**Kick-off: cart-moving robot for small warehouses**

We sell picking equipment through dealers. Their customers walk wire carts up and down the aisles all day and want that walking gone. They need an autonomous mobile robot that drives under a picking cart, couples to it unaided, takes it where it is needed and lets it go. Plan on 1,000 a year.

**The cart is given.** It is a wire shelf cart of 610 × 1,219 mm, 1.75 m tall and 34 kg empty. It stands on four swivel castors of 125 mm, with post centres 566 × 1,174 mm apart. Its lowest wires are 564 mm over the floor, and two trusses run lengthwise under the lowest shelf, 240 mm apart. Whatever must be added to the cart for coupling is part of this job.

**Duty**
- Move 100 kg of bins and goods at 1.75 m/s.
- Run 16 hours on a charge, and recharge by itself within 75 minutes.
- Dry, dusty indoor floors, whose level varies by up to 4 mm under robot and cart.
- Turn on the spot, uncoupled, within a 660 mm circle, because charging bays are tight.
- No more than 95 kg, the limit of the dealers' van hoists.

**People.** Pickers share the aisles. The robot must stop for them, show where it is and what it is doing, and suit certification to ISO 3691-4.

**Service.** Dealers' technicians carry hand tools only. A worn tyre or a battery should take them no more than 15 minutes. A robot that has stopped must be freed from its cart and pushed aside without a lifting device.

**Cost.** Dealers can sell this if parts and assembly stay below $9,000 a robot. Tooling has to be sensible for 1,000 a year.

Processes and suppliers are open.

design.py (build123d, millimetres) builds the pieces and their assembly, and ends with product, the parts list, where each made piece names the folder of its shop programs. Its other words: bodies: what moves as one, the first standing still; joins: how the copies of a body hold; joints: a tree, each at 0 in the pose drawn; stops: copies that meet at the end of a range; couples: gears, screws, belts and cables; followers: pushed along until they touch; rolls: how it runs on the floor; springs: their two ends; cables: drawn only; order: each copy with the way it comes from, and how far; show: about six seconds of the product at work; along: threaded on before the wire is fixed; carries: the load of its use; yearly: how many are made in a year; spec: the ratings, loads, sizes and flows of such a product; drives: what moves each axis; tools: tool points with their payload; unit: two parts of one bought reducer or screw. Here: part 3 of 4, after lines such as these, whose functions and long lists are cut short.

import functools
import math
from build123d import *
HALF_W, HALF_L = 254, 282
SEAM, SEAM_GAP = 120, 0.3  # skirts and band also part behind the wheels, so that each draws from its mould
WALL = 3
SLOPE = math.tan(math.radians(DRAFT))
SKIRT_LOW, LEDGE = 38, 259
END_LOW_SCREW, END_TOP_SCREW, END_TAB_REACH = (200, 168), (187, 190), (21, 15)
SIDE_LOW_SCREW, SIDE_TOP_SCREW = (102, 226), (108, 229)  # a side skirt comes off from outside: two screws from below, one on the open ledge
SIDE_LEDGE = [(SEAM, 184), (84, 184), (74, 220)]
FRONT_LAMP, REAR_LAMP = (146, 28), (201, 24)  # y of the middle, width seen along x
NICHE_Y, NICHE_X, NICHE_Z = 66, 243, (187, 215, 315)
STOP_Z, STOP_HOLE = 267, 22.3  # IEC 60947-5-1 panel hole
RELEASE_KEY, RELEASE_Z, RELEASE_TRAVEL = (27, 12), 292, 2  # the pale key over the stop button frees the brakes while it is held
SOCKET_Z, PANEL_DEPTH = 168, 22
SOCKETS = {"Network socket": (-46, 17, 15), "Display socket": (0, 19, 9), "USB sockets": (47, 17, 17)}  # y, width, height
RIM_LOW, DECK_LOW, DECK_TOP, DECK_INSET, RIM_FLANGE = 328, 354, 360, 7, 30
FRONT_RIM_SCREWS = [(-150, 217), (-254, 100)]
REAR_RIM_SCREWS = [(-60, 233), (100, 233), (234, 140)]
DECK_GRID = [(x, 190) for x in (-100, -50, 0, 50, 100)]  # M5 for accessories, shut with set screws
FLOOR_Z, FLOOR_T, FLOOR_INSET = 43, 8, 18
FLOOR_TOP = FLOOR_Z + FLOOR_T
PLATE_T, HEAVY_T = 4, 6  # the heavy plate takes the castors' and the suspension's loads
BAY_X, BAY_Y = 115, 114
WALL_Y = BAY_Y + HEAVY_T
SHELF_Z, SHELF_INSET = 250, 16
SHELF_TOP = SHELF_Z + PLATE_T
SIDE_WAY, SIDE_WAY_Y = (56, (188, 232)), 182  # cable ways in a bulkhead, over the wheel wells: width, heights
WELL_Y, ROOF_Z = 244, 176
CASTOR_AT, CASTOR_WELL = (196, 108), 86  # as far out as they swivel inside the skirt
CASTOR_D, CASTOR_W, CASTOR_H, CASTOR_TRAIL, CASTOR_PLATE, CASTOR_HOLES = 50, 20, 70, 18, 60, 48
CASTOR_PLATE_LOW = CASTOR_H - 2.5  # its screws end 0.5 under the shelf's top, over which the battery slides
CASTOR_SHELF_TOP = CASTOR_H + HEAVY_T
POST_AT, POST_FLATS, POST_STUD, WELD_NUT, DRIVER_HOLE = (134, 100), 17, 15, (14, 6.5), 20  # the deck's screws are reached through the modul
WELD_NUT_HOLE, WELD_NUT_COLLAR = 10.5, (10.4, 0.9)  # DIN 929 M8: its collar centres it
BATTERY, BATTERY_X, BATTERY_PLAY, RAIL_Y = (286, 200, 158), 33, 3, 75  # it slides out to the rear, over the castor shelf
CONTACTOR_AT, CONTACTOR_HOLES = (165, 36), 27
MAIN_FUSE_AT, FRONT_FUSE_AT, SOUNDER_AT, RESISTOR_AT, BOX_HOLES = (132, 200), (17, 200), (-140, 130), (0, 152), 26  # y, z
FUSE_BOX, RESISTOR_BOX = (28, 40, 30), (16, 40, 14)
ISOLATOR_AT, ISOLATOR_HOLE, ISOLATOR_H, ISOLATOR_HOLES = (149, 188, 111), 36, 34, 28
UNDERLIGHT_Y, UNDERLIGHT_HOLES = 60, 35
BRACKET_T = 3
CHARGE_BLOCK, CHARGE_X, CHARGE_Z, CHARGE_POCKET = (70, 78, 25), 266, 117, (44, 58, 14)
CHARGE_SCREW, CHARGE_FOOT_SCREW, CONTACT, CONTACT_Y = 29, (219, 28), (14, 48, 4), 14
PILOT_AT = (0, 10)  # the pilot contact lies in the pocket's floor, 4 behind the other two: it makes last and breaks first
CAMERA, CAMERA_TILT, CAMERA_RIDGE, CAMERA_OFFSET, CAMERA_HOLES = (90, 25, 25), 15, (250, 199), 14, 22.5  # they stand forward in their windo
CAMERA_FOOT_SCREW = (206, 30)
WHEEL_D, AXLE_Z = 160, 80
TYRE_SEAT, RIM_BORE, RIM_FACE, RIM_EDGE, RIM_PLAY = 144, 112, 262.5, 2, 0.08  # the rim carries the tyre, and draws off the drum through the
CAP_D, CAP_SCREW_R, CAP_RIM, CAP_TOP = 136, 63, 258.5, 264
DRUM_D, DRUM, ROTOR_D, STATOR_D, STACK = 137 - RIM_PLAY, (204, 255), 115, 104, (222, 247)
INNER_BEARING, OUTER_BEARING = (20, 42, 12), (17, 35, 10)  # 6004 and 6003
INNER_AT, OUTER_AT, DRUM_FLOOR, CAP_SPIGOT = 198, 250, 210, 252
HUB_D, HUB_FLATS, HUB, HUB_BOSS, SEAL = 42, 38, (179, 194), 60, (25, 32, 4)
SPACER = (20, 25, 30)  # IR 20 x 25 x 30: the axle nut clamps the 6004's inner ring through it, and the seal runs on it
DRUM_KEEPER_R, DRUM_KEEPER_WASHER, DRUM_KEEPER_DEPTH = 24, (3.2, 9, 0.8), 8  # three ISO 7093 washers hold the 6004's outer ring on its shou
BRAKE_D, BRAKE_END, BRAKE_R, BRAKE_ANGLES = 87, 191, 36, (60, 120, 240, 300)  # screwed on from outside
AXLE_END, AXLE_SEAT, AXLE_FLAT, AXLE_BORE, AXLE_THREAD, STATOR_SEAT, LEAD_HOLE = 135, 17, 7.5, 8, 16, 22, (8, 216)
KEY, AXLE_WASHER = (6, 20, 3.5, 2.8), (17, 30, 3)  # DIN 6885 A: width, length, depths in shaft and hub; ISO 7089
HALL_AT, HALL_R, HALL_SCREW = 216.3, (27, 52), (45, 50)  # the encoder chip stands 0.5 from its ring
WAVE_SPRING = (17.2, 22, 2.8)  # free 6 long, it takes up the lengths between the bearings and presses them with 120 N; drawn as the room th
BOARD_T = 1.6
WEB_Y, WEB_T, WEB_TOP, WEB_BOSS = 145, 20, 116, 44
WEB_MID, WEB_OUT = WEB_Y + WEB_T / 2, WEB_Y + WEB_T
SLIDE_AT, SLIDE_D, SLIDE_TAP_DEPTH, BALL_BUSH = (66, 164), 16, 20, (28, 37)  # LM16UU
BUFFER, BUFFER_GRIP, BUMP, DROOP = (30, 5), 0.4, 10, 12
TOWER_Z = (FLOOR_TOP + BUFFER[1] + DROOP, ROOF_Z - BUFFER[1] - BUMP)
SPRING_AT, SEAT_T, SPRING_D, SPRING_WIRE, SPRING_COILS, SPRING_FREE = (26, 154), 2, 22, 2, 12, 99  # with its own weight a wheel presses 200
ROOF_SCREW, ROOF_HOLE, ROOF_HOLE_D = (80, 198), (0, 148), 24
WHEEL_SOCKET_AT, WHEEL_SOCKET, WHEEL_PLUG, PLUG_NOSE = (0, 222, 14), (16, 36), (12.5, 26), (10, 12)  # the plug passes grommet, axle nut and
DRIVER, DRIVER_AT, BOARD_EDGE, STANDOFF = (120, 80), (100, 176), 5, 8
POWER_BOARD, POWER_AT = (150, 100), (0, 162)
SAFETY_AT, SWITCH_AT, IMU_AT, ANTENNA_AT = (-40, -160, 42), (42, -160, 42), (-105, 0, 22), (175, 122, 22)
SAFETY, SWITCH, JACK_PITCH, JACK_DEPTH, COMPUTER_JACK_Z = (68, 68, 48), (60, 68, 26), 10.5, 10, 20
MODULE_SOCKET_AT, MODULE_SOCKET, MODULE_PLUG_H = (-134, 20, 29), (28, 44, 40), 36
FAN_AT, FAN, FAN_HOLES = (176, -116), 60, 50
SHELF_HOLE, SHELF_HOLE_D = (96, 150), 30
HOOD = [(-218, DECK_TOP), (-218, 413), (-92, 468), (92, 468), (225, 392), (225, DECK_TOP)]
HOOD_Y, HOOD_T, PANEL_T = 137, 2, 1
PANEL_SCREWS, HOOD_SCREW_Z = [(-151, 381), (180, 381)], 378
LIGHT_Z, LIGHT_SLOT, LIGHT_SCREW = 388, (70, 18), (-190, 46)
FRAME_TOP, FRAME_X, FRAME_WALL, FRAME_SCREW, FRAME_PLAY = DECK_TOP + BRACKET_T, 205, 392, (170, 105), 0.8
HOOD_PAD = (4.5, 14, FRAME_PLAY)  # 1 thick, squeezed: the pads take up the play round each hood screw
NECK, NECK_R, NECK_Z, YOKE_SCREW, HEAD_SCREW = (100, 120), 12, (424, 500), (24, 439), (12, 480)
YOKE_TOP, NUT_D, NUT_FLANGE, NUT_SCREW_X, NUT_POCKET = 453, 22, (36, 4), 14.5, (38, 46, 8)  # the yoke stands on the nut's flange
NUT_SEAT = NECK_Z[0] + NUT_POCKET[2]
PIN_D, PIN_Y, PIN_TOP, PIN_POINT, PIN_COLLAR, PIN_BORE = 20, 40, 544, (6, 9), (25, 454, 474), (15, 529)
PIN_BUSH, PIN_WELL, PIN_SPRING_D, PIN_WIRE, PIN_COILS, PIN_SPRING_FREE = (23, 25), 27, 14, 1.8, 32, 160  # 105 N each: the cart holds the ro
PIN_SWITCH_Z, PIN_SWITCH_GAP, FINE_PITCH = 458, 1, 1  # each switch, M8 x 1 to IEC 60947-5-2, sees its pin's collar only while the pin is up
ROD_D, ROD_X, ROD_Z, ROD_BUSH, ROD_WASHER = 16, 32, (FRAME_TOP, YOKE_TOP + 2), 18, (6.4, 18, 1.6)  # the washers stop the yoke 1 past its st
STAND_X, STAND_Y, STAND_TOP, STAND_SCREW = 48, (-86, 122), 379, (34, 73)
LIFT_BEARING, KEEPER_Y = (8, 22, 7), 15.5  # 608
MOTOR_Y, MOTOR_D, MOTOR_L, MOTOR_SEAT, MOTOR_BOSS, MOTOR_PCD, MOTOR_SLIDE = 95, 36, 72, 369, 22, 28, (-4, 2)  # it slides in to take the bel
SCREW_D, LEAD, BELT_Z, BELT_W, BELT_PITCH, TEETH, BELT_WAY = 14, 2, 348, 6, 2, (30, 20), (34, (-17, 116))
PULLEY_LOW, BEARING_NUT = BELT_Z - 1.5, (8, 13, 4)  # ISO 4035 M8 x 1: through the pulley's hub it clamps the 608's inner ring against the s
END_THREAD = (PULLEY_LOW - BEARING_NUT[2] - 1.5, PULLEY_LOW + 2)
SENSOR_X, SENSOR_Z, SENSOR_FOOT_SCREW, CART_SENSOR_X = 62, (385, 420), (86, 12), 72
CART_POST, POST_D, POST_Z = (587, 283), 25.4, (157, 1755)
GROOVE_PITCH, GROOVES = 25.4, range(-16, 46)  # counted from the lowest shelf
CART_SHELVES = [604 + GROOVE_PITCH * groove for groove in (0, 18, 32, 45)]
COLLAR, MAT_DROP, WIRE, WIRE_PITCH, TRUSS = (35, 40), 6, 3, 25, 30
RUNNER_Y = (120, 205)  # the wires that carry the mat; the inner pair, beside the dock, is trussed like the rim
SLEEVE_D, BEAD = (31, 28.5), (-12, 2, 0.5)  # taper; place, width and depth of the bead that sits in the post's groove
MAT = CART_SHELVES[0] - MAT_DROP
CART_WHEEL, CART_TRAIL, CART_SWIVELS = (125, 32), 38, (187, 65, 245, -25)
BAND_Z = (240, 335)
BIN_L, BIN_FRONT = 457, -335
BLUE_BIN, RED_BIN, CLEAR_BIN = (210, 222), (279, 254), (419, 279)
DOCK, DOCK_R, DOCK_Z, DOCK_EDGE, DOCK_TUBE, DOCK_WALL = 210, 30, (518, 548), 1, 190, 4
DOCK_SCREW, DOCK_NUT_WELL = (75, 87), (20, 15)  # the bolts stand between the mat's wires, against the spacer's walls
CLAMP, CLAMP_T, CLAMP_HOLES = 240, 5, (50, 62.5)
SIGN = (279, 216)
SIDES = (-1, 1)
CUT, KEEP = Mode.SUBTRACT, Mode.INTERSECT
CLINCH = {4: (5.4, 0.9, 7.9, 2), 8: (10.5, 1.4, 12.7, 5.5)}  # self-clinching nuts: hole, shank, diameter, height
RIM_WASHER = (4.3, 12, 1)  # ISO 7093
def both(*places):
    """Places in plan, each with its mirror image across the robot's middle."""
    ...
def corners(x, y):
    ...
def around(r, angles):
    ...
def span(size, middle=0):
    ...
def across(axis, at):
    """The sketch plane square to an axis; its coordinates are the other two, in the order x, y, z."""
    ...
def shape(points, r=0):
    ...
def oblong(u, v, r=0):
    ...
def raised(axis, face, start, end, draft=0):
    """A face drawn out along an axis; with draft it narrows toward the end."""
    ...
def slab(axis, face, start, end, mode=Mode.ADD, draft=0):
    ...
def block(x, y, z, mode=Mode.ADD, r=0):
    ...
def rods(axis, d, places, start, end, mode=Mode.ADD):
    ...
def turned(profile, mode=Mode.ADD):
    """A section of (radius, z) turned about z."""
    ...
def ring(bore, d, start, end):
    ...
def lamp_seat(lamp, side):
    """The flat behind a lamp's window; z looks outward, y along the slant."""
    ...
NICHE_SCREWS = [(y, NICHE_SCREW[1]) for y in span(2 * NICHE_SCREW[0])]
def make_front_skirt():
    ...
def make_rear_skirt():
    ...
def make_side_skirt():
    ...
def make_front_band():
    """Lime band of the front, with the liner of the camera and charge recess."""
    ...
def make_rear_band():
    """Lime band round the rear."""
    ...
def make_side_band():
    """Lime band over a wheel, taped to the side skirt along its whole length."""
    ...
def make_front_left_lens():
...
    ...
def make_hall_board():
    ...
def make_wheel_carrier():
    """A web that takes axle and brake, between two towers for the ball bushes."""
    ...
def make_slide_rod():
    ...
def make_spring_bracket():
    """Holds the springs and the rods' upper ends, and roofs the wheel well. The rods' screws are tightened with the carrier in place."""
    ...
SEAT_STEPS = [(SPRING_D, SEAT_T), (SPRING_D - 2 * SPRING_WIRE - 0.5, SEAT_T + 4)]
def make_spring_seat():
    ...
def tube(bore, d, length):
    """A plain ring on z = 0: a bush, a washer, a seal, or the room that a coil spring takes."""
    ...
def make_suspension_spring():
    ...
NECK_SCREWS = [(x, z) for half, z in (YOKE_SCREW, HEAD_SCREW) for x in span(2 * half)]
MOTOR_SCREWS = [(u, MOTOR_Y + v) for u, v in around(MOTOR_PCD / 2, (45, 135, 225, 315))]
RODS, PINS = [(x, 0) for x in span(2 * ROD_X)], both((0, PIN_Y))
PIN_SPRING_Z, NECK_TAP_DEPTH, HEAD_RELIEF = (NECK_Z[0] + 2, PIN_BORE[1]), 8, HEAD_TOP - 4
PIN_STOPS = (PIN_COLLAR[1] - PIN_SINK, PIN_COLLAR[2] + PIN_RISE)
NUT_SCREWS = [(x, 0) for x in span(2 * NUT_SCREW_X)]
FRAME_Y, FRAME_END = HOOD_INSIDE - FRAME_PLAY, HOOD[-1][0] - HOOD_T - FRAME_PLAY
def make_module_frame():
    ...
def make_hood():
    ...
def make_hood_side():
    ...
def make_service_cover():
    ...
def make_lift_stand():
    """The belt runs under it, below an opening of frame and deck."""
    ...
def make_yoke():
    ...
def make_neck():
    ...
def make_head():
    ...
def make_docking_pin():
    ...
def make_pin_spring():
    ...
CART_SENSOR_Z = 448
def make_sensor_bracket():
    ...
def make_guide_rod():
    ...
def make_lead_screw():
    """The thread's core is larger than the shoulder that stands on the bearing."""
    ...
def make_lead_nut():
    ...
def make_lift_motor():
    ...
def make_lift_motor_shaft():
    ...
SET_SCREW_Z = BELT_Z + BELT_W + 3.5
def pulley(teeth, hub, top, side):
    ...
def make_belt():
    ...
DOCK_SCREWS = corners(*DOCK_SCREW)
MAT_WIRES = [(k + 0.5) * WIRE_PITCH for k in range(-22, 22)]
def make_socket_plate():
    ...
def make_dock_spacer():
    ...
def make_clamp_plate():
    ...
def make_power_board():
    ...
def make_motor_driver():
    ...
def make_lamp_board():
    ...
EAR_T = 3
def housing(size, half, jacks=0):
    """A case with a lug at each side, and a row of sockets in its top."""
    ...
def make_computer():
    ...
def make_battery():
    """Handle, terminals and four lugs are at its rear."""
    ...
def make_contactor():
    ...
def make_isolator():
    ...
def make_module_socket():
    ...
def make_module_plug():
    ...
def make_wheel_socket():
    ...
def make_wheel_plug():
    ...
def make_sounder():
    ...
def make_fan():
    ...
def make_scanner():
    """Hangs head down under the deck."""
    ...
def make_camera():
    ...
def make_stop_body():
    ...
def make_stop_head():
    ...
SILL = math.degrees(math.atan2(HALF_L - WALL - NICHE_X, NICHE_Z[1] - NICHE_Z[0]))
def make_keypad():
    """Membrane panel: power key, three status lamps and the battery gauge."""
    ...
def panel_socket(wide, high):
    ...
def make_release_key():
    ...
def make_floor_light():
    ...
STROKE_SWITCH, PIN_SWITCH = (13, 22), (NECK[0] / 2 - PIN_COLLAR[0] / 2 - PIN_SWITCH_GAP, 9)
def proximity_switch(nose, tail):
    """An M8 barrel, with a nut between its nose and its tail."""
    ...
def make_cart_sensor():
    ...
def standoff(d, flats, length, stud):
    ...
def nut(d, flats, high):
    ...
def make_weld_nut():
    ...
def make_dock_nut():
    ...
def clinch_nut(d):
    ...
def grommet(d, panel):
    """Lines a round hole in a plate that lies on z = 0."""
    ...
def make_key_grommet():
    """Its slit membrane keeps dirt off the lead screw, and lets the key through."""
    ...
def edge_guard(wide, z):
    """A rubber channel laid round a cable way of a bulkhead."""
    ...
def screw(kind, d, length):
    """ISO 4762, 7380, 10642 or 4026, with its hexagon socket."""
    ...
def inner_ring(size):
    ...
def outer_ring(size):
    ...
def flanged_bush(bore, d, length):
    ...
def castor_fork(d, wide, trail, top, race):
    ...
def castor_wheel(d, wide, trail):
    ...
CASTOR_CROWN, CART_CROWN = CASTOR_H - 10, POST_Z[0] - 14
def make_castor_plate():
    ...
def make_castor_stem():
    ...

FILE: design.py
# The cart: stock wire shelving and bins


def make_cart_shelf():
    """Wire mat on a trussed rim and four runners; z = 0 is the top of its collars."""
    (px, py), (d, high) = CART_POST, COLLAR
    mat = -MAT_DROP
    x, y, top, low = px + d / 2 - 2, py + d / 2 - 2, mat - WIRE - 2.5, mat - TRUSS - 1
    wire = lambda u, v: shape([(u + a, v + b) for a, b in around(3.2, [22.5 + 45 * k for k in range(8)])])

    def zigzag(half, waves):
        path = [(half * (k / waves - 1), top if k % 2 else low) for k in range(2 * waves + 1)]
        return shape([*((u, v + 2.2) for u, v in path), *((u, v - 2.2) for u, v in reversed(path))])

    with BuildPart() as shelf:
        bars = [raised("z", oblong(span(WIRE, u), span(2 * y)), mat - WIRE, mat) for u in MAT_WIRES]
        for side in SIDES:
            bars += [raised("x", wire(side * y, z), -px, px) for z in (top, low)] + [raised("y", wire(side * x, z), -py, py) for z in (top, low)]
            bars += [raised("x", wire(side * v, top), -x, x) for v in RUNNER_Y] + [raised("x", wire(side * RUNNER_Y[0], low), -x, x)]
            bars += [raised("y", zigzag(px - 22, 19), *span(WIRE, side * v)) for v in (RUNNER_Y[0], y)] + [raised("x", zigzag(py - 22, 9), *span(WIRE, side * x))]
        add(bars)
        rods("z", d, corners(px, py), -high, 0)
        add([Solid.make_cone(SLEEVE_D[0] / 2, SLEEVE_D[1] / 2, high, Plane((*post, -high))) for post in corners(px, py)], mode=CUT)
    return shelf.part


def make_cart_post():
    with BuildPart() as post:
        ring(POST_D - 3, POST_D, POST_Z[0], POST_Z[1] - 3)
        turned([(0, POST_Z[1] - 3), (POST_D / 2, POST_Z[1] - 3), (POST_D / 2 - 4, POST_Z[1]), (0, POST_Z[1])])
        with BuildSketch(Plane.XZ), Locations([(0, CART_SHELVES[0] + GROOVE_PITCH * groove) for groove in GROOVES]):
            add(shape(bead()))
        revolve(axis=Axis.Z, mode=CUT)
    return post.part


def bead():
    at, wide, deep = BEAD
    return [(POST_D / 2, at + wide / 2), (POST_D / 2 - deep, at + wide / 2), (POST_D / 2 - deep, at - wide / 2), (POST_D / 2, at - wide / 2)]


def make_shelf_sleeve():
    with BuildPart() as sleeve:
        turned([(POST_D / 2, -COLLAR[1]), (SLEEVE_D[0] / 2, -COLLAR[1]), (SLEEVE_D[1] / 2, 0), (SLEEVE_D[1] / 2, 3), (POST_D / 2, 3), *bead()])
    return sleeve.part


def stacking_bin(wide, high):
    """Hopper-front bin; its front is y = 0."""
    half, sill, nose = wide / 2 - 1, 0.46 * high, 0.24 * high
    side = lambda t: shape([(48 + t / 2, t), (BIN_L - 22 - t, t), (BIN_L - 18 - t, high + t), (26 + t, high + t), (t, sill), (t, nose + t / 2)])
    with BuildPart() as box:
        slab("x", side(0), -half + 5, half - 5)
        block(span(2 * half), (26, BIN_L), (high - 8, high), r=3)  # stacking ledge and hanger lip
        for y in (120, BIN_L - 110):
            block(span(2 * half), span(4, y), (0, high - 8))
        for z in (0.55 * high, 0.76 * high):
            block(span(2 * half), (120, BIN_L - 110), span(4, z))
        slab("x", side(WALL), -half + 8, half - 8, CUT)
        block((-half + 8, half - 8), (0, 60), (sill, high + 1), CUT)
    return box.part


def make_sign():
    with BuildPart() as sign:
        block((-5, -3), span(SIGN[0]), (-7, SIGN[1]))
        block((-3, 5), span(80), (2.96, 5))  # clip over the rim's wire
        block((2.96, 5), span(80), (-4, 5))
    return sign.part


# Places

UP, DOWN = (0, 0, 1), (0, 0, -1)
TURNED = Rot(0, 0, 180)
ENDS = [TURNED, Location()]  # front, rear
HUBS = [Plane((0, 0, AXLE_Z), UP, (0, side, 0)).location for side in SIDES]  # left, right
CASTORS, CART_POSTS = corners(*CASTOR_AT), corners(*CART_POST)
CART_FORKS = [Pos(*post) * Rot(0, 0, turn) for post, turn in zip(CART_POSTS, CART_SWIVELS)]
CAMERAS = [TURNED * camera_seat(way) for way in SIDES]
CHARGE_PORT = TURNED * Plane.YZ.offset(CHARGE_BACK).location * Pos(0, CHARGE_Z)
DRIVERS = [Plane((-BULKHEAD_X[1], side * DRIVER_AT[0], DRIVER_AT[1]), (0, 0, -side), (-1, 0, 0)).location for side in SIDES]
POWER = Pos(*POWER_AT, SHELF_TOP)
LAMPS = [end * lamp_seat(lamp, side) * Pos(0, 0, -BOARD_T) for end, lamp in zip(ENDS, (FRONT_LAMP, REAR_LAMP)) for side in SIDES]
BULKHEAD_FACE = Plane.YZ.offset(BULKHEAD_X[1]).location
MAIN_FUSE, SOUNDER = BULKHEAD_FACE * Pos(*MAIN_FUSE_AT), BULKHEAD_FACE * Pos(*SOUNDER_AT)
DRIVE_FUSE, CHARGE_FUSE = (TURNED * BULKHEAD_FACE * Pos(side * FRONT_FUSE_AT[0], FRONT_FUSE_AT[1]) for side in SIDES)  # right, left
RESISTOR = TURNED * BULKHEAD_FACE * Pos(*RESISTOR_AT) * Rot(0, 0, 90)
CONTACTORS = [Pos(-CONTACTOR_AT[0], side * CONTACTOR_AT[1], CASTOR_SHELF_TOP) for side in SIDES]  # charge, drive
ISOLATOR = Plane(ISOLATOR_AT, (1, 0, 0), (0, -1, 0)).location
MODULE_JOINT = Pos(*MODULE_SOCKET_AT[:2], SHELF_TOP)
STOP = Plane.YZ.offset(NICHE_X).location * Pos(0, STOP_Z)
RELEASE = Plane.YZ.offset(NICHE_X).location * Pos(0, RELEASE_Z)
WHEEL_JOINTS = [Pos(0, side * WHEEL_SOCKET_AT[1], ROOF_Z + PLATE_T) for side in SIDES]
KEYPAD = Pos((HALF_L - WALL + NICHE_X) / 2, 0, sum(NICHE_Z[:2]) / 2) * Rot(0, -SILL, 0) * Plane.YZ.location
UNDERLIGHTS = [Plane((0, side * UNDERLIGHT_Y, FLOOR_Z), (0, 1, 0), DOWN).location for side in SIDES]
CART_SENSOR = Plane.YZ.offset(SENSOR_X + BRACKET_T).location * Pos(0, CART_SENSOR_Z)
SHELF_LEVELS = [z - MAT_DROP for z in CART_SHELVES]


def put(part, places):
    return [place * part for place in places]


def on(places, z, way=UP):
    """Places in plan, standing at a height."""
    return [Plane((x, y, z), (1, 0, 0), way).location for x, y in places]


def inside(frames, places):
    return [frame * place for frame in frames for place in places]


def wells(places, z, way=UP):
    """Places in the right wheel well, standing at a height, and the same in the left one before them."""
    return inside(ENDS, on(places, z, way))


def facing(point, way):
    return Plane(point, z_dir=way).location


def sideways(places, y, way=1):
    """Places of (x, z) at both sides, left first, looking outward or inward."""
    return [facing((x, side * y, z), (0, side * way, 0)) for side in SIDES for x, z in places]


def row(size, count, level):
    return [Pos((k - (count - 1) / 2) * size[0], BIN_FRONT, level) for k in range(count)]


def skirt_face(z, way, run):
    """Height of a skirt's drafted top or bottom, so far from its open edge."""
    return z - way * run * SLOPE


END_RUN, SIDE_RUN = SEAM + SEAM_GAP, SIDE_LEDGE[0][1]

if __name__ == "__main__":
    assembly = Compound(children=[
        Location() * make_floor_plate(),  # Floor plate-1
        *put(make_side_wall(), [Pos(0, side * (BAY_Y + HEAVY_T / 2)) for side in SIDES]),  # Side wall
        *put(make_battery_rail(), on(both((0, RAIL_Y)), 0)),  # Battery rail
        TURNED * make_front_bulkhead(),  # Front bulkhead-1
        Location() * make_rear_bulkhead(),  # Rear bulkhead-1
        Location() * make_isolator_plate(),  # Isolator plate-1
        *put(make_castor_shelf(), ENDS),  # Castor shelf
        *put(make_shelf_foot(), ENDS),  # Shelf foot
        *put(make_weld_nut(), on(corners(*POST_AT), SHELF_Z - PLATE_T, DOWN)),  # Weld nut
        *put(edge_guard(*SIDE_WAY), inside(ENDS, on(both((0, SIDE_WAY_Y)), 0))),  # Side edge guard
        *put(make_castor_plate(), on(CASTORS, 0)),  # Castor plate

        *put(castor_fork(CASTOR_D, CASTOR_W, CASTOR_TRAIL, CASTOR_CROWN, 40), on(CASTORS, 0)),  # Castor fork
        *put(castor_wheel(CASTOR_D, CASTOR_W, CASTOR_TRAIL), on(CASTORS, 0)),  # Castor wheel
        *put(screw("ISO7380", 6, 8), inside(ENDS, on(CASTOR_SCREWS, CASTOR_PLATE_LOW, DOWN))),  # Castor screw
        *put(housing((16, 54, 6), UNDERLIGHT_HOLES), UNDERLIGHTS),  # Underlight
        *put(screw("ISO7380", 4, 8), on(corners(UNDERLIGHT_HOLES, UNDERLIGHT_Y), FLOOR_Z - EAR_T, DOWN)),  # Underlight screw

        *put(make_slide_rod(), wells(SLIDES, 0)),  # Slide rod
        *put(screw("ISO7380", 8, 20), wells(SLIDES, FLOOR_Z, DOWN) + wells(SLIDES, ROOF_Z + PLATE_T)),  # Slide rod screw
        *put(tube(SLIDE_D - BUFFER_GRIP, *BUFFER), wells(SLIDES, FLOOR_TOP) + wells(SLIDES, ROOF_Z, DOWN)),  # Buffer
        *put(make_wheel_carrier(), ENDS),  # Wheel carrier
        *put(tube(SLIDE_D + 0.02, *BALL_BUSH), wells(SLIDES, TOWER_Z[0]) + wells(SLIDES, TOWER_Z[1], DOWN)),  # Ball bush
        *put(make_spring_bracket(), ENDS),  # Spring bracket
        *put(screw("ISO7380", 6, 10), sideways(ROOF_SCREWS, WALL_Y + PLATE_T)),  # Bracket screw
        *put(grommet(ROOF_HOLE_D, PLATE_T), wells([ROOF_HOLE], ROOF_Z)),  # Well grommet
        *put(make_wheel_socket(), WHEEL_JOINTS),  # Wheel socket
        *put(screw("ISO7380", 4, 8), inside(WHEEL_JOINTS, on(both((0, WHEEL_SOCKET_AT[2])), EAR_T))),  # Wheel socket screw
        *put(make_wheel_plug(), WHEEL_JOINTS),  # Wheel plug
        *put(make_spring_seat(), wells(SPRING_PLACES, WEB_TOP) + wells(SPRING_PLACES, ROOF_Z, DOWN)),  # Spring seat
        *put(screw("ISO4762", 6, 12), wells(SPRING_PLACES, WEB_TOP + SEAT_STEPS[-1][1]) + wells(SPRING_PLACES, ROOF_Z - SEAT_STEPS[-1][1], DOWN)),  # Seat screw
        *put(make_suspension_spring(), wells(SPRING_PLACES, WEB_TOP + SEAT_T)),  # Suspension spring

        *put(make_axle(), HUBS),  # Axle
        *put(nut(AXLE_THREAD, 24, 8), inside(HUBS, [Pos(0, 0, WEB_Y - 8)])),  # Axle nut
        *put(tube(*AXLE_WASHER), inside(HUBS, [Pos(0, 0, WEB_OUT)])),  # Axle washer
        *put(tube(*SPACER), inside(HUBS, [Pos(0, 0, INNER_AT - SPACER[2])])),  # Axle spacer
        *put(flanged_bush(AXLE_BORE - 1.6, AXLE_BORE, 7), inside(HUBS, on([(0, 0)], AXLE_END, DOWN))),  # Lead sleeve
        *put(make_key(), HUBS),  # Stator key
        *put(screw("ISO4026", 8, 16), on(both((0, WEB_MID)), AXLE_Z - AXLE_FLAT - 16, DOWN)),  # Axle set screw
        *put(make_stator(), HUBS),  # Stator
        *put(make_windings(), HUBS),  # Stator windings
        *put(make_hall_board(), inside(HUBS, on([(0, 0)], HALL_AT, DOWN))),  # Hall board
        *put(screw("ISO7380", 3, 6), inside(HUBS, on(HALL_SCREWS, HALL_AT - BOARD_T, DOWN))),  # Hall board screw
        *put(make_drum(), HUBS),  # Drum
        *put(make_magnet_ring(), HUBS),  # Rotor
        *put(make_encoder_ring(), HUBS),  # Encoder ring
        *put(tube(*DRUM_KEEPER_WASHER), inside(HUBS, on(DRUM_KEEPERS, DRUM_FLOOR))),  # Drum keeper washer
        *put(screw("ISO7380", 3, 6), inside(HUBS, on(DRUM_KEEPERS, DRUM_FLOOR + DRUM_KEEPER_WASHER[2]))),  # Drum keeper screw
        *put(make_wheel_rim(), HUBS),  # Wheel rim
        *put(screw("ISO10642", 4, 16), inside(HUBS, on(WHEEL_SCREWS, RIM_FACE))),  # Wheel screw
        *put(make_tyre(), HUBS),  # Tyre
        *put(make_wheel_cap(), HUBS),  # Wheel cap
        *put(screw("ISO10642", 3, 10), inside(HUBS, on(CAP_SCREWS, CAP_RIM))),  # Cap screw
        *put(inner_ring(INNER_BEARING), inside(HUBS, [Pos(0, 0, INNER_AT)])),  # Drum bearing inner ring
        *put(outer_ring(INNER_BEARING), inside(HUBS, [Pos(0, 0, INNER_AT)])),  # Drum bearing outer ring
        *put(inner_ring(OUTER_BEARING), inside(HUBS, [Pos(0, 0, OUTER_AT)])),  # Cap bearing inner ring
        *put(outer_ring(OUTER_BEARING), inside(HUBS, [Pos(0, 0, OUTER_AT)])),  # Cap bearing outer ring
        *put(tube(*WAVE_SPRING), inside(HUBS, [Pos(0, 0, OUTER_AT - WAVE_SPRING[2])])),  # Wave spring
        *put(tube(*SEAL), inside(HUBS, [Pos(0, 0, HUB[0])])),  # Shaft seal
        *put(make_brake_body(), HUBS),  # Brake body
        *put(make_brake_disc(), HUBS),  # Brake disc
        *put(screw("ISO4762", 4, 35), inside(HUBS, on(BRAKE_SCREWS, BRAKE_END))),  # Brake screw
        *put(make_brake_plug(), HUBS),  # Brake plug

        Location() * make_battery(),  # Battery-1
        *put(screw("ISO7380", 5, 8), inside([BULKHEAD_FACE], on(BATTERY_SCREWS, EAR_T))),  # Battery screw
        *put(make_contactor(), CONTACTORS),  # Contactor
        *put(screw("ISO7380", 4, 8), inside(CONTACTORS, on(both((0, CONTACTOR_HOLES)), EAR_T))),  # Contactor screw
        ISOLATOR * make_isolator(),  # Isolator-1
        *put(screw("ISO7380", 4, 8), inside([ISOLATOR], on(both((0, ISOLATOR_HOLES)), EAR_T))),  # Isolator screw
        MAIN_FUSE * housing(FUSE_BOX, BOX_HOLES),  # Main fuse-1
        SOUNDER * make_sounder(),  # Sounder-1
        DRIVE_FUSE * housing(FUSE_BOX, BOX_HOLES),  # Drive fuses-1
        CHARGE_FUSE * housing(FUSE_BOX, BOX_HOLES),  # Charge fuse-1
        RESISTOR * housing(RESISTOR_BOX, BOX_HOLES),  # Precharge resistor-1
        *put(screw("ISO7380", 4, 8), inside([MAIN_FUSE, SOUNDER, DRIVE_FUSE, CHARGE_FUSE, RESISTOR], on(both((0, BOX_HOLES)), EAR_T))),  # Bulkhead screw
        TURNED * make_charge_bracket(),  # Charge bracket-1
        *put(screw("ISO7380", 4, 8), inside([TURNED], on(both(CHARGE_FOOT_SCREW), CASTOR_SHELF_TOP + BRACKET_T))),  # Charge bracket screw
        CHARGE_PORT * make_charge_block(),  # Charge block-1
        *put(screw("ISO7380", 4, 12), inside([CHARGE_PORT], on([(x, 0) for x in span(2 * CHARGE_SCREW)], -BRACKET_T, DOWN))),  # Charge block screw
        *put(make_charge_contact(), [CHARGE_PORT * Pos(x, 0, CHARGE_FLOOR - CHARGE_BACK) for x in span(2 * CONTACT_Y)]),  # Charge contact
        *put(screw("ISO10642", 5, 30), [CHARGE_PORT * Pos(x, 0, CHARGE_FLOOR - CHARGE_BACK + CONTACT[2]) for x in span(2 * CONTACT_Y)]),  # Contact screw
        *put(nut(5, 8, 4.7), [CHARGE_PORT * Pos(x, 0, -4.7 * k) for k in (1, 2) for x in span(2 * CONTACT_Y)]),  # Contact nut
        CHARGE_PORT * Pos(*PILOT_AT, CHARGE_FLOOR - CHARGE_BACK) * screw("ISO10642", 4, 20),  # Pilot contact-1
        *put(nut(4, 7, 3.2), [CHARGE_PORT * Pos(*PILOT_AT, -3.2 * k) for k in (1, 2)]),  # Pilot nut
        *put(make_motor_driver(), inside(DRIVERS, [Pos(0, 0, STANDOFF)])),  # Motor driver
        POWER * Pos(0, 0, STANDOFF) * make_power_board(),  # Power board-1
        *put(standoff(3, 5.5, STANDOFF, 5), inside(DRIVERS, on(board_holes(DRIVER), 0)) + inside([POWER], on(board_holes(POWER_BOARD), 0))),  # Standoff
        *put(screw("ISO7380", 3, 6), inside(DRIVERS, on(board_holes(DRIVER), STANDOFF + BOARD_T)) + inside([POWER], on(board_holes(POWER_BOARD), STANDOFF + BOARD_T))),  # Board screw

        Location() * make_electronics_shelf(),  # Electronics shelf-1
        *put(grommet(SHELF_HOLE_D, PLATE_T), on(corners(*SHELF_HOLE), SHELF_Z)),  # Shelf grommet
        *put(standoff(8, POST_FLATS, DECK_LOW - SHELF_TOP, POST_STUD), on(corners(*POST_AT), SHELF_TOP)),  # Deck post
        Pos(0, 0, SHELF_TOP) * make_computer(),  # Computer-1
        Pos(*SAFETY_AT[:2], SHELF_TOP) * housing(SAFETY, SAFETY_AT[2], 6),  # Safety controller-1
        Pos(*SWITCH_AT[:2], SHELF_TOP) * housing(SWITCH, SWITCH_AT[2], 5),  # Network switch-1
        Pos(*IMU_AT[:2], SHELF_TOP) * housing((24, 28, 12), IMU_AT[2]),  # Inertial sensor-1
        Pos(*ANTENNA_AT[:2], SHELF_TOP) * housing((26, 28, 60), ANTENNA_AT[2]),  # Antenna-1
        MODULE_JOINT * make_module_socket(),  # Module socket-1
        MODULE_JOINT * make_module_plug(),  # Module plug-1
        *put(screw("ISO7380", 4, 8), on(UNIT_SCREWS, SHELF_TOP + EAR_T)),  # Unit screw
        Pos(*FAN_AT, SHELF_TOP) * make_fan(),  # Fan-1
        *put(screw("ISO7380", 4, 20), on(FAN_SCREWS, SHELF_TOP + 15)),  # Fan screw
        TURNED * make_camera_bracket(),  # Camera bracket-1
        *put(clinch_nut(4), inside([TURNED], on(both(CAMERA_FOOT_SCREW), SHELF_Z - BRACKET_T, DOWN))),  # Camera bracket nut
        *put(screw("ISO10642", 4, 10), inside([TURNED], on(both(CAMERA_FOOT_SCREW), SHELF_TOP))),  # Camera bracket screw
        *put(make_camera(), CAMERAS),  # Depth camera
        *put(screw("ISO7380", 3, 6), inside(CAMERAS, on([(x, 0) for x in span(2 * CAMERA_HOLES)], -BRACKET_T, DOWN))),  # Camera screw

        TURNED * make_front_skirt(),  # Front skirt-1
        Location() * make_rear_skirt(),  # Rear skirt-1
        *put(make_side_skirt(), ENDS),  # Side skirt
        *put(screw("ISO7380", 4, 10), on(corners(*END_LOW_SCREW), skirt_face(SKIRT_LOW, -1, END_LOW_SCREW[0] - END_RUN), DOWN) + on(corners(*SIDE_LOW_SCREW), skirt_face(SKIRT_LOW, -1, SIDE_LOW_SCREW[1] - SIDE_RUN), DOWN)),  # Skirt screw
        *put(screw("ISO7380", 4, 10), on(LEDGE_SCREWS[0], skirt_face(LEDGE, 1, END_TOP_SCREW[0] - END_RUN)) + on(LEDGE_SCREWS[1], skirt_face(LEDGE, 1, SIDE_TOP_SCREW[1] - SIDE_RUN))),  # Ledge screw
        *put(screw("ISO7380", 4, 10), [facing((NICHE_X, y, z), (1, 0, 0)) for y, z in NICHE_SCREWS]),  # Niche screw
        *put(make_side_band(), ENDS),  # Side band
        TURNED * make_front_band(),  # Front band-1
        Location() * make_rear_band(),  # Rear band-1
        TURNED * make_front_left_lens(),  # Front left lens-1
        TURNED * make_front_right_lens(),  # Front right lens-1
        Location() * make_rear_left_lens(),  # Rear left lens-1
        Location() * make_rear_right_lens(),  # Rear right lens-1
        *put(make_lamp_board(), LAMPS),  # Lamp board
        STOP * make_stop_body(),  # Emergency stop body-1
        STOP * make_stop_head(),  # Emergency stop button-1
        STOP * Pos(0, 0, -WALL - 6) * nut(22, 27, 6),  # Emergency stop nut-1
        RELEASE * panel_socket(*RELEASE_KEY),  # Brake release body-1
        RELEASE * make_release_key(),  # Brake release key-1
        KEYPAD * make_keypad(),  # Status keypad-1
        Plane.YZ.offset(HALF_L - WALL) * Pos(SOCKETS["Network socket"][0], SOCKET_Z) * panel_socket(*SOCKETS["Network socket"][1:]),  # Network socket-1
        Plane.YZ.offset(HALF_L - WALL) * Pos(SOCKETS["Display socket"][0], SOCKET_Z) * panel_socket(*SOCKETS["Display socket"][1:]),  # Display socket-1
        Plane.YZ.offset(HALF_L - WALL) * Pos(SOCKETS["USB sockets"][0], SOCKET_Z) * panel_socket(*SOCKETS["USB sockets"][1:]),  # USB sockets-1

        Location() * make_deck(),  # Deck-1
        *put(screw("ISO10642", 8, 16), on(corners(*POST_AT), DECK_TOP)),  # Deck screw
        *put(clinch_nut(8), on(corners(*STAND_SCREW), DECK_LOW, DOWN)),  # Deck nut
        *put(screw("ISO4026", 5, 5), on(both(*DECK_GRID), DECK_TOP)),  # Deck plug
        Location() * make_panel_bracket(),  # Panel bracket-1
        *put(clinch_nut(4), [facing((NICHE_X - WALL - BRACKET_T, y, z), (-1, 0, 0)) for y, z in NICHE_SCREWS]),  # Panel bracket nut
        *put(screw("ISO7380", 4, 8), on(both(PANEL_BRACKET_SCREW), DECK_LOW - BRACKET_T, DOWN)),  # Panel bracket screw
        Location() * make_front_rim(),  # Front rim-1
        Location() * make_rear_rim(),  # Rear rim-1
        Location() * make_left_upper_cover(),  # Left upper cover-1
        Location() * make_right_upper_cover(),  # Right upper cover-1
        Location() * reflective_tape(-1),  # Left reflective band-1
        Location() * reflective_tape(1),  # Right reflective band-1
        Location() * reflective_tape(-1, True),  # Left front reflective band-1
        Location() * reflective_tape(1, True),  # Right front reflective band-1
        *put(tube(*RIM_WASHER), on(both(*FRONT_RIM_SCREWS), DECK_LOW - WALL, DOWN) + on(both(*REAR_RIM_SCREWS), DECK_LOW - 2 * WALL, DOWN)),  # Rim washer
        *put(screw("ISO7380", 4, 10), on(both(*FRONT_RIM_SCREWS), DECK_LOW - WALL - RIM_WASHER[2], DOWN)),  # Rim screw
        *put(screw("ISO7380", 4, 12), on(both(*REAR_RIM_SCREWS), DECK_LOW - 2 * WALL - RIM_WASHER[2], DOWN)),  # Cover screw
        Location() * make_scanner(),  # Laser scanner-1
        *put(screw("ISO10642", 4, 12), on(SCANNER_SCREWS, DECK_TOP)),  # Scanner screw

        Location() * make_module_frame(),  # Module frame-1
        *put(clinch_nut(4), [*sideways(PANEL_SCREWS, FRAME_Y - BRACKET_T, -1), facing((FRAME_END - BRACKET_T, 0, HOOD_SCREW_Z), (-1, 0, 0))]),  # Frame nut
        *put(tube(*HOOD_PAD), [*sideways(PANEL_SCREWS, FRAME_Y), facing((FRAME_END, 0, HOOD_SCREW_Z), (1, 0, 0))]),  # Hood pad
        *put(screw("ISO7380", 5, 10), on(corners(*FRAME_SCREW), FRAME_TOP)),  # Frame screw
        Location() * make_lift_stand(),  # Lift stand-1
        *put(screw("ISO4762", 8, 35), on(corners(*STAND_SCREW), STAND_TOP)),  # Module bolt
        *put(make_guide_rod(), on(RODS, 0)),  # Guide rod
        *put(tube(*ROD_WASHER), on(RODS, ROD_Z[1])),  # Rod washer
        *put(screw("ISO7380", 6, 10), on(RODS, ROD_Z[1] + ROD_WASHER[2])),  # Rod screw
        Pos(0, 0, STAND_TOP - LIFT_BEARING[2]) * inner_ring(LIFT_BEARING),  # Lift bearing inner ring-1
        Pos(0, 0, STAND_TOP - LIFT_BEARING[2]) * outer_ring(LIFT_BEARING),  # Lift bearing outer ring-1
        *put(tube(*RIM_WASHER), on(both((0, KEEPER_Y)), STAND_TOP)),  # Keeper washer
        *put(screw("ISO7380", 4, 8), on(both((0, KEEPER_Y)), STAND_TOP + RIM_WASHER[2])),  # Bearing keeper
        Location() * make_lead_screw(),  # Lead screw-1
        Location() * make_lead_nut(),  # Lead nut-1
        *put(screw("ISO4762", 3, 10), on(NUT_SCREWS, NUT_SEAT - NUT_FLANGE[1], DOWN)),  # Lead nut screw
        Pos(0, MOTOR_Y, MOTOR_SEAT) * make_lift_motor(),  # Lift motor-1
        Pos(0, MOTOR_Y, MOTOR_SEAT) * make_lift_motor_shaft(),  # Lift motor shaft-1
        *put(screw("ISO4762", 3, 10), on(MOTOR_SCREWS, FRAME_TOP, DOWN)),  # Lift motor screw
        Location() * pulley(TEETH[0], 22, STAND_TOP - LIFT_BEARING[2], -1),  # Screw pulley-1
        Pos(0, MOTOR_Y) * pulley(TEETH[1], 17, SET_SCREW_Z + 3, 1),  # Motor pulley-1
        Pos(0, 0, PULLEY_LOW - BEARING_NUT[2]) * nut(*BEARING_NUT),  # Lift bearing nut-1
        *put(screw("ISO4026", 3, 5), [facing((0, -8.5, SET_SCREW_Z), (0, -1, 0)), facing((0, MOTOR_Y + 8, SET_SCREW_Z), (0, 1, 0))]),  # Pulley set screw
        Location() * make_belt(),  # Belt-1
        Location() * make_yoke(),  # Yoke-1
        *put(flanged_bush(ROD_D + 0.06, ROD_BUSH, 12), on(RODS, YOKE_TOP) + on(RODS, NECK_Z[0], DOWN)),  # Rod bush
        Location() * make_neck(),  # Neck-1
        Location() * make_head(),  # Head-1
        Location() * make_key_grommet(),  # Key grommet-1
        *put(screw("ISO7380", 4, 8), sideways(NECK_SCREWS, NECK[1] / 2)),  # Neck screw
        *put(tube(PIN_D + 0.02, *PIN_BUSH), on(PINS, PIN_STOPS[1] + 1)),  # Pin bush
        *put(make_docking_pin(), on(PINS, 0)),  # Docking pin
        *put(make_pin_spring(), on(PINS, PIN_SPRING_Z[0])),  # Pin spring
        *put(proximity_switch(*PIN_SWITCH), [Plane((-NECK[0] / 2, y, PIN_SWITCH_Z), (0, 1, 0), (-1, 0, 0)).location for _, y in PINS]),  # Pin switch
        Location() * make_sensor_bracket(),  # Sensor bracket-1
        *put(proximity_switch(*STROKE_SWITCH), [facing((SENSOR_X + BRACKET_T, 0, z), (1, 0, 0)) for z in SENSOR_Z]),  # Stroke switch
        *put(nut(8, 13, 4), [facing((SENSOR_X, 0, z), (-1, 0, 0)) for z in SENSOR_Z]),  # Stroke switch nut
        CART_SENSOR * make_cart_sensor(),  # Cart sensor-1
        *put(screw("ISO4762", 3, 20), inside([CART_SENSOR], on([(x, 0) for x in span(24)], 14))),  # Cart sensor screw
        Pos(LIGHT_SCREW[0], 0, FRAME_TOP) * make_floor_light(),  # Floor light-1
        *put(screw("ISO7380", 4, 12), on(both(SENSOR_FOOT_SCREW, LIGHT_SCREW), FRAME_TOP + BRACKET_T)),  # Module screw
        Location() * make_hood(),  # Hood-1
        *put(make_hood_side(), [Pos(0, side * (HOOD_Y - HOOD_T / 2)) for side in SIDES]),  # Hood side
        *put(make_service_cover(), [Pos(0, side * (HOOD_Y + PANEL_T / 2)) for side in SIDES]),  # Service cover
        *put(screw("ISO7380", 4, 10), [*sideways(PANEL_SCREWS[:1], HOOD_Y + PANEL_T), facing((HOOD[-1][0], 0, HOOD_SCREW_Z), (1, 0, 0))]),  # Hood screw
        *put(screw("ISO7380", 4, 10), sideways(PANEL_SCREWS[1:], HOOD_Y + PANEL_T)),  # Service cover screw

        *put(make_cart_shelf(), [Pos(0, 0, z) for z in CART_SHELVES]),  # Cart shelf
        *put(make_cart_post(), on(CART_POSTS, 0)),  # Cart post
        *put(make_shelf_sleeve(), [place for z in CART_SHELVES for place in on(CART_POSTS, z)]),  # Shelf sleeve
        *put(tube(POST_D, POST_D + 0.8, BAND_Z[1] - BAND_Z[0]), on(CART_POSTS[1::2], BAND_Z[0])),  # Dark marker
        *put(tube(POST_D, POST_D + 0.8, BAND_Z[1] - BAND_Z[0]), on(CART_POSTS[::2], BAND_Z[0])),  # Bright marker
        *put(make_castor_stem(), on(CART_POSTS, 0)),  # Cart castor stem
        *put(castor_fork(*CART_WHEEL, CART_TRAIL, CART_CROWN, 56), CART_FORKS),  # Cart castor fork
        *put(castor_wheel(*CART_WHEEL, CART_TRAIL), CART_FORKS),  # Cart castor wheel
        Location() * make_socket_plate(),  # Socket plate-1
        Location() * make_dock_spacer(),  # Dock spacer-1
        Location() * make_clamp_plate(),  # Clamp plate-1
        *put(screw("ISO10642", 6, 80), on(DOCK_SCREWS, MAT + CLAMP_T)),  # Dock screw
        *put(tube(*ROD_WASHER), on(DOCK_SCREWS, DOCK_Z[0] + DOCK_NUT_WELL[1], DOWN)),  # Dock washer
        *put(make_dock_nut(), on(DOCK_SCREWS, DOCK_Z[0] + DOCK_NUT_WELL[1] - ROD_WASHER[2], DOWN)),  # Dock nut
        *put(stacking_bin(*CLEAR_BIN), [Pos(x, BIN_FRONT, MAT) for x in span(CLEAR_BIN[0] + RED_BIN[0])]),  # Clear bin
        *put(stacking_bin(*RED_BIN), row(RED_BIN, 1, MAT + CLAMP_T) + row(RED_BIN, 4, SHELF_LEVELS[1])),  # Red bin
        *put(stacking_bin(*BLUE_BIN), row(BLUE_BIN, 5, SHELF_LEVELS[2]) + row(BLUE_BIN, 5, SHELF_LEVELS[3])),  # Blue bin
        Pos(-CART_POST[0] - COLLAR[0] / 2 + 2, -SIGN[0] / 4, SHELF_LEVELS[3] - WIRE - 2.5) * make_sign(),  # Cart sign-1
    ])


def of(name, last=1, first=1):
    return [f"{name}-{k}" for k in range(first, last + 1)]


def made(name, material, finish, **more):
    return {name: {"folder": name.lower().replace(" ", "_"), "material": material, "finish": finish, **more}}


def bought(name, what, material, finish, grams, *threads, **more):
    return {name: {"bought": what, "material": material, "finish": finish, "grams": grams, **({"threads": list(threads)} if threads else {}), **more}}


def standard(what, *names, **more):
    return {name: {"bought": what, **more} for name in names}


PITCH = {3: 0.5, 4: 0.7, 5: 0.8, 6: 1, 8: 1.25, 16: 1.5, 22: 1.5}


def threads(d, places, start, end, male=False, axis="z", pitch=None):
    point = lambda p, at: list(across(axis, at).from_local_coords(p))
    return [{"male": male, "d": d, "pitch": pitch or PITCH[d], "from": point(p, start), "to": point(p, end)} for p in places]


def locked(what, *names, **more):
    """Fasteners bought with a locking patch: liquid thread lockers would crack the ABS and polycarbonate."""
    return standard(f"{what} with nylon patch", *names, **more)


MIDDLE = [(0, 0)]
BLACK, LIME, CHARCOAL, ANODISED = "#101113 plastic", "#a9d40c paint", "#45474a paint", "#141416 anodised aluminium"
STEEL, SHEET, BAR, COVER = "mild steel S235", "aluminium 5052-H32", "aluminium 6061-T6", "ABS"
HUB_MOTOR = "frameless brushless outer-rotor motor 115 x 25, 24 V, 8 N m, 22 N m peak, 250 rpm"
BRAKE = "spring-applied brake 6 N m, 24 V, holds open at 12 V, hollow hub 42, 87 x 26, two-pole socket"
CASTOR = "swivel castor, top plate 60 x 60, 50 x 20 polyurethane, 60 kg"
CART_CASTOR = "swivel castor with brake, stem 22, 125 x 32 rubber, 100 kg"
LIFT_MOTOR = "planetary gear motor 36 mm, 24 V, 900 rpm, 0.3 N m, encoder, suppressed"
LEAD_SCREW = "lead screw Tr14 x 2, one end turned for a 608 bearing and threaded M8 x 1, hexagon socket 5 in the other, with flanged bronze nut, self-locking"
STOP_BUTTON = "emergency stop button 22 mm, 36 mm head, twist release, 2 NC"
RELEASE_BUTTON = "snap-in push button for a 27 x 12 cut-out, momentary, 1 NO and 1 NC, 30 V 3 A"
WHEEL_CONNECTOR = "keyed hub-motor connector, 3 poles 30 A and 7 signal poles"

PIECES = {
    **made("Floor plate", STEEL, "black paint"), **made("Side wall", STEEL, "black paint"), **made("Front bulkhead", STEEL, "black paint"), **made("Rear bulkhead", STEEL, "black paint"),
    **made("Battery rail", STEEL, "black paint"), **made("Isolator plate", STEEL, "black paint"), **made("Castor shelf", STEEL, "black paint"),
    **made("Shelf foot", STEEL, "black paint"), **made("Electronics shelf", STEEL, "zinc steel"), **made("Deck", BAR, "#77797b anodised aluminium"),

    **made("Camera bracket", SHEET, ANODISED), **made("Charge bracket", SHEET, ANODISED), **made("Panel bracket", SHEET, "aluminium"),
    **made("Charge block", "PA6-GF30 V0", "#2b2c2f plastic"), **made("Charge contact", "copper", "nickel"),
    **made("Wheel carrier", BAR, "aluminium"), **made("Spring bracket", STEEL, "zinc steel"),
    **made("Spring seat", BAR, "aluminium"), **made("Suspension spring", "spring steel", "steel"),
    **made("Axle", "alloy steel 42CrMo4", "steel", threads=threads(AXLE_THREAD, MIDDLE, AXLE_END, AXLE_RELIEF[0], True)),
    **made("Drum", BAR, ANODISED), **made("Wheel cap", BAR, "#c4c6c6 anodised aluminium"), **made("Wheel rim", BAR, "#c4c6c6 anodised aluminium"), **made("Tyre", "TPU", "#1b1b1d rubber"),
    **made("Front skirt", COVER, BLACK), **made("Rear skirt", COVER, BLACK), **made("Side skirt", COVER, BLACK),
    **made("Front band", COVER, LIME), **made("Rear band", COVER, LIME), **made("Side band", COVER, LIME), **made("Front rim", COVER, LIME), **made("Rear rim", COVER, LIME),
    **made("Left upper cover", COVER, BLACK), **made("Right upper cover", COVER, BLACK),
    **{name: piece for lens_name in ("Front left lens", "Front right lens", "Rear left lens", "Rear right lens") for name, piece in made(lens_name, "PC", "#9dbcff plastic").items()},
    **made("Module frame", SHEET, "aluminium"), **made("Hood", SHEET, CHARCOAL), **made("Hood side", SHEET, "#232426 paint"), **made("Service cover", SHEET, LIME),
    **made("Lift stand", BAR, "aluminium"), **made("Yoke", BAR, "aluminium"), **made("Neck", "aluminium 6063-T6", ANODISED), **made("Head", BAR, ANODISED),
    **made("Docking pin", "alloy steel 42CrMo4", "blackened steel"), **made("Pin spring", "spring steel", "steel"), **made("Sensor bracket", SHEET, ANODISED),
    **made("Socket plate", "acetal (POM)", BLACK), **made("Dock spacer", "aluminium 6063-T6", ANODISED), **made("Clamp plate", SHEET, "aluminium"),
    **made("Power board", "FR4", "green"), **made("Motor driver", "FR4", "green"), **made("Hall board", "FR4", "green"), **made("Lamp board", "FR4", "white"),

    **bought("Castor plate", CASTOR, "zinc steel", "zinc steel", 90), **bought("Castor fork", CASTOR, "zinc steel", "zinc steel", 95), **bought("Castor wheel", CASTOR, "polyurethane", "grey plastic", 45),
    **bought("Stator", HUB_MOTOR, "electrical steel", "dark grey steel", 620, *threads(3, HALL_SCREWS, HALL_AT, STACK[0] + 2)),
    **bought("Stator windings", HUB_MOTOR, "copper", "copper", 380), **bought("Rotor", HUB_MOTOR, "steel and neodymium", "nickel", 320),
    **bought("Encoder ring", "magnetic encoder ring 74 x 58, 104 poles on its face", "ferrite on steel", "dark grey", 22),
    **bought("Brake body", BRAKE, "mild steel S235", "zinc steel", 780), **bought("Brake disc", BRAKE, "steel with linings", "black", 60),
    **standard("BEARING 6004", "Drum bearing inner ring", "Drum bearing outer ring"), **standard("BEARING 6003", "Cap bearing inner ring", "Cap bearing outer ring"),
    **standard("BEARING 608", "Lift bearing inner ring", "Lift bearing outer ring"),
    **bought("Shaft seal", "radial shaft seal 25 x 32 x 4", "rubber NBR", "black rubber", 2),
    **bought("Axle spacer", "hardened and ground sleeve IR 20 x 25 x 30", "bearing steel 100Cr6", "steel", 41),
    **bought("Wheel socket", f"{WHEEL_CONNECTOR}, socket with mounting lugs", "TPU", "black plastic", 14), **bought("Wheel plug", f"{WHEEL_CONNECTOR}, plug 12.5 across", "TPU", "black plastic", 8),
    **bought("Brake plug", "keyed two-pole angled plug, 3 A", "TPU", "black plastic", 3),
    **bought("Wave spring", "crest-to-crest wave spring 17.2 x 22, free length 6, 120 N at 2.8", "spring steel", "steel", 2),
    **bought("Slide rod", "hardened and ground shaft 16 g6 x 125, both ends tapped M8", "hardened shaft steel", "chrome", 186,
             *threads(8, MIDDLE, FLOOR_TOP, FLOOR_TOP + SLIDE_TAP_DEPTH), *threads(8, MIDDLE, ROOF_Z, ROOF_Z - SLIDE_TAP_DEPTH)),
    **bought("Ball bush", "linear ball bush LM16UU 16 x 28 x 37, sealed, 774 N", "bearing steel 100Cr6", "steel", 69),
    **bought("Buffer", "buffer ring 15.6 x 30 x 5, 70 Shore A", "rubber NBR", "black rubber", 3),
    **bought("Hood pad", "self-adhesive washer 4.5 x 14 x 1, 80 Shore A", "rubber EPDM", "black rubber", 0.2),
    **bought("Rod bush", "flanged plain bush 16 x 18 x 12", "filled pa6", "dark grey plastic", 1), **bought("Pin bush", "wrapped plain bush 20 x 23 x 25", "bronze on steel", "bronze", 19),
    **bought("Battery", "lithium iron phosphate battery 25.6 V 70 Ah, with protection board and thermistors", "steel case", "#27508f paint", 17500),
    **bought("Contactor", "sealed contactor 100 A, coil 24 V with suppressor and mirror contact", "pa6", "dark grey plastic", 190),
    **bought("Main fuse", "fuse holder with 100 A 58 V fuse and a 10 A branch fuse", "pa6", "black plastic", 70),
    **bought("Drive fuses", "fuse block with two 20 A 58 V fuses and a return bar", "pa6", "black plastic", 70),
    **bought("Charge fuse", "fuse holder with 100 A 58 V fuse and a 2 A pilot fuse", "pa6", "black plastic", 65),
    **bought("Precharge resistor", "aluminium-housed resistor 47 ohm 25 W", "aluminium", "#b8923a anodised aluminium", 20),
    **bought("Module socket", "keyed 16-pole latching connector, 5 A, surface-mounted housing", "pa6", "dark grey plastic", 45),
    **bought("Module plug", "keyed 16-pole latching connector, 5 A, hood with top entry", "pa6", "dark grey plastic", 40),
    **bought("Shelf grommet", "push-in rubber grommet for a 30 mm hole, 30 x 24, 4 mm panel", "rubber", "black rubber", 5, flexible=True),
    **bought("Well grommet", "push-in rubber grommet for a 24 mm hole, 24 x 18, 4 mm panel", "rubber", "black rubber", 4, flexible=True),
    **bought("Key grommet", "push-in rubber grommet with slit membrane for a 12 mm hole, 4 mm panel", "rubber", "black rubber", 1, flexible=True),
    **bought("Side edge guard", "edge guard strip for 4 mm plate, 183 long", "rubber", "black rubber", 6, flexible=True),
    **bought("Lead sleeve", "flanged cable sleeve for an 8 mm bore", "rubber", "black rubber", 1, flexible=True),
    **bought("Isolator", "battery isolator switch 100 A 48 V, lockable, with auxiliary contact", "pa6", "red plastic", 110), **bought("Sounder", "sounder 24 V 2 W, 100 dB", "ABS", "black plastic", 45),
    **bought("Underlight", "blue LED strip lamp 24 V 1.5 W", "PC", "#2040ff plastic", 12), **bought("Floor light", "blue LED spot lamp 24 V 6 W", "aluminium", "#1e46ff plastic", 170),
    **bought("Computer", "fanless computer 12 V 35 W with Wi-Fi 6", "aluminium", "#4a4c50 anodised aluminium", 1600),
    **bought("Safety controller", "safety controller 24 V 3 W, two channels, speed monitor, six relay outputs 3 A, status output", "PC", "yellow plastic", 260),
    **bought("Network switch", "five-port Ethernet switch 12 V 3 W", "steel", "#33507a paint", 180),
    **bought("Inertial sensor", "six-axis inertial sensor, USB 5 V", "aluminium", "#d86a10 anodised aluminium", 20), **bought("Antenna", "dual-band Wi-Fi antenna", "ABS", "white plastic", 40),
    **bought("Fan", "axial fan 60 x 60 x 15, 24 V 2 W", "PBT", "black plastic", 45),
    **bought("Laser scanner", "safety laser scanner 24 V 6 W, 25 m, 270 degrees", "PC and aluminium", "#0b0b0c plastic", 800, *threads(4, SCANNER_SCREWS, DECK_LOW, DECK_LOW - 9)),
    **bought("Depth camera", "stereo depth camera 90 x 25 x 25, USB 5 V 2 W", "aluminium", "#3a3c42 anodised aluminium", 75, *threads(3, [(x, 0) for x in span(2 * CAMERA_HOLES)], 0, 5)),
    **bought("Emergency stop body", STOP_BUTTON, "pa6", "#d8a81c plastic", 40, *threads(22, MIDDLE, -0.5, -44, True)), **bought("Emergency stop button", STOP_BUTTON, "pa6", "red plastic", 14),
    **bought("Emergency stop nut", "panel nut M22 x 1.5", "pa6", "grey plastic", 4, *threads(22, MIDDLE, 0, 6)),
    **bought("Brake release body", RELEASE_BUTTON, "pa6", "#b9b6ae plastic", 8), **bought("Brake release key", RELEASE_BUTTON, "PC", "#a39f93 plastic", 2),
    **bought("Status keypad", "self-adhesive membrane keypad with status lamps, 5 V", "PET", "#6d7072 plastic", 6),
    **bought("Network socket", "snap-in RJ45 panel socket", "pa6", "#1c1d20 plastic", 8), **bought("Display socket", "snap-in HDMI panel socket", "pa6", "#8c8c88 plastic", 6),
    **bought("USB sockets", "snap-in double USB panel socket", "pa6", "#4a4b52 plastic", 9),
    **standard("retroreflective tape 50 mm", "Left reflective band", "Right reflective band", material="PET", finish="#c9cbcc plastic", grams=11, flexible=True),
    **standard("retroreflective tape 50 mm", "Left front reflective band", "Right front reflective band", material="PET", finish="#c9cbcc plastic", grams=4, flexible=True),
    **bought("Deck post", "hexagon standoff M8 x 100, male-female, 17 across flats", "zinc steel", "zinc steel", 196, *threads(8, MIDDLE, 0, -POST_STUD, True), *threads(8, MIDDLE, DECK_LOW - SHELF_TOP, DECK_LOW - SHELF_TOP - 16)),
    **bought("Weld nut", "hexagon weld nut DIN929 M8", "mild steel S235", "black paint", 6, *threads(8, MIDDLE, -WELD_NUT_COLLAR[1], WELD_NUT[1])),
    **bought("Deck nut", "self-clinching nut M8", "zinc steel", "zinc steel", 4, *threads(8, MIDDLE, CLINCH[8][3], -CLINCH[8][1])), **standard("CLINCH M4", "Frame nut", "Camera bracket nut", "Panel bracket nut"),
    **bought("Stator key", "parallel key DIN6885 A 6 x 6 x 20", "steel C45", "steel", 5), **standard("ISO7089 M16", "Axle washer"),
    **standard("large washer ISO7093 4.3 x 12 x 1", "Rim washer", "Keeper washer", material="zinc steel", finish="zinc steel", grams=0.8),
    **standard("large washer ISO7093 3.2 x 9 x 0.8", "Drum keeper washer", material="zinc steel", finish="zinc steel", grams=0.3),
    **standard("large washer ISO7093 6.4 x 18 x 1.6", "Rod washer", "Dock washer", material="zinc steel", finish="zinc steel", grams=2.8),
    **bought("Standoff", "hexagon standoff M3 x 8, male-female", "brass", "brass", 2, *threads(3, MIDDLE, 0, -5, True), *threads(3, MIDDLE, STANDOFF, STANDOFF - 6)),
    **bought("Guide rod", "hardened and ground shaft 16 h6 x 92, one end tapped M6", "hardened shaft steel", "chrome", 143, *threads(6, MIDDLE, ROD_Z[1], ROD_Z[1] - 12)),
    **bought("Lead screw", LEAD_SCREW, "steel C45", "steel", 90, *threads(BEARING_NUT[0], MIDDLE, *END_THREAD, True, pitch=FINE_PITCH)), **bought("Lead nut", LEAD_SCREW, "bronze", "bronze", 70),
    **bought("Lift motor", LIFT_MOTOR, "zinc steel", "steel", 300, *threads(3, [(x, y - MOTOR_Y) for x, y in MOTOR_SCREWS], 0, 7)), **bought("Lift motor shaft", LIFT_MOTOR, "steel C45", "steel", 11),
    **bought("Screw pulley", "timing pulley GT2, 30 teeth, bore 8", "aluminium", "aluminium", 13, *threads(3, [(0, SET_SCREW_Z)], -11, -4, axis="y")),
    **bought("Motor pulley", "timing pulley GT2, 20 teeth, bore 8", "aluminium", "aluminium", 6, *threads(3, [(0, SET_SCREW_Z)], 8.5, 4, axis="y")),
    **bought("Belt", "timing belt GT2, 240 long, 6 wide", "rubber CR", "black rubber", 2, flexible=True),
    **bought("Stroke switch", "inductive proximity switch M8 x 1, 24 V, 4 mm on all metals", "stainless steel", "nickel", 15, *threads(8, MIDDLE, 0, -STROKE_SWITCH[0], True, pitch=FINE_PITCH)),
    **bought("Pin switch", "inductive proximity switch M8 x 1, 45 long, 24 V, 2 mm flush, normally open", "stainless steel", "nickel", 18, *threads(8, MIDDLE, 0, -PIN_SWITCH[0], True, pitch=FINE_PITCH)),
    **bought("Cart sensor", "photoelectric proximity sensor 24 V", "PBT", "#28508c plastic", 15),

    **locked("ISO7380 M3x6", "Hall board screw", "Drum keeper screw", "Board screw", "Camera screw"),
    **locked("ISO7380 M4x8", "Underlight screw", "Contactor screw", "Isolator screw", "Bulkhead screw", "Charge bracket screw", "Unit screw", "Wheel socket screw", "Panel bracket screw", "Bearing keeper"), **locked("ISO7380 M4x8", "Neck screw", finish="zinc steel"),
    **locked("ISO7380 M4x10", "Hood screw", "Niche screw", finish="blackened steel"), **locked("ISO7380 M4x10", "Service cover screw", finish=LIME),
    **locked("ISO7380 M4x10", "Skirt screw", "Ledge screw", "Rim screw", finish="blackened steel"), **standard("ISO7380 M4x12", "Charge block screw"), **locked("ISO7380 M4x12", "Cover screw", "Module screw"), **locked("ISO7380 M4x20", "Fan screw"),
    **locked("ISO7380 M5x10", "Frame screw"), **locked("ISO7380 M5x8", "Battery screw"), **locked("ISO7380 M6x8", "Castor screw"), **locked("ISO7380 M6x10", "Rod screw", "Bracket screw"),
    **locked("ISO7380 M8x20", "Slide rod screw"),
    **locked("ISO4762 M3x10", "Lead nut screw", "Lift motor screw"), **locked("ISO4762 M3x20", "Cart sensor screw"), **locked("ISO4762 M4x35", "Brake screw"),
    **locked("ISO4762 M6x12", "Seat screw"), **locked("ISO4762 M8x35", "Module bolt"),
    **locked("ISO10642 M4x10", "Camera bracket screw"), **locked("ISO10642 M4x12", "Scanner screw"), **locked("ISO10642 M3x10", "Cap screw"), **locked("ISO10642 M4x16", "Wheel screw"),
    **standard("ISO10642 M4x20", "Pilot contact", material="brass", finish="nickel"), **standard("ISO4032 M4", "Pilot nut", material="brass", finish="brass"), **standard("ISO10642 M5x30", "Contact screw", material="brass", finish="brass"),
    **locked("ISO10642 M8x16", "Deck screw"), **standard("ISO10642 M6x80", "Dock screw"), **standard("ISO7040 M6", "Dock nut"),
    **locked("ISO4026 M3x5", "Pulley set screw"), **locked("ISO4026 M5x5", "Deck plug", finish="zinc steel"), **locked("ISO4026 M8x16", "Axle set screw"),
    **standard("ISO4032 M5", "Contact nut", material="brass", finish="brass"), **standard("ISO4035 M8x1", "Stroke switch nut"), **locked("ISO4035 M16x1.5", "Axle nut"), **locked("ISO4035 M8x1", "Lift bearing nut"),

    **bought("Cart shelf", "wire shelf 24 x 48 in, with two inner trusses", "chromed steel", "chrome", 5900), **bought("Cart post", "shelving post 1 x 63 in", "chromed steel", "chrome", 1400),
    **bought("Shelf sleeve", "split taper sleeve for 1 in posts", "ABS", "black plastic", 5),
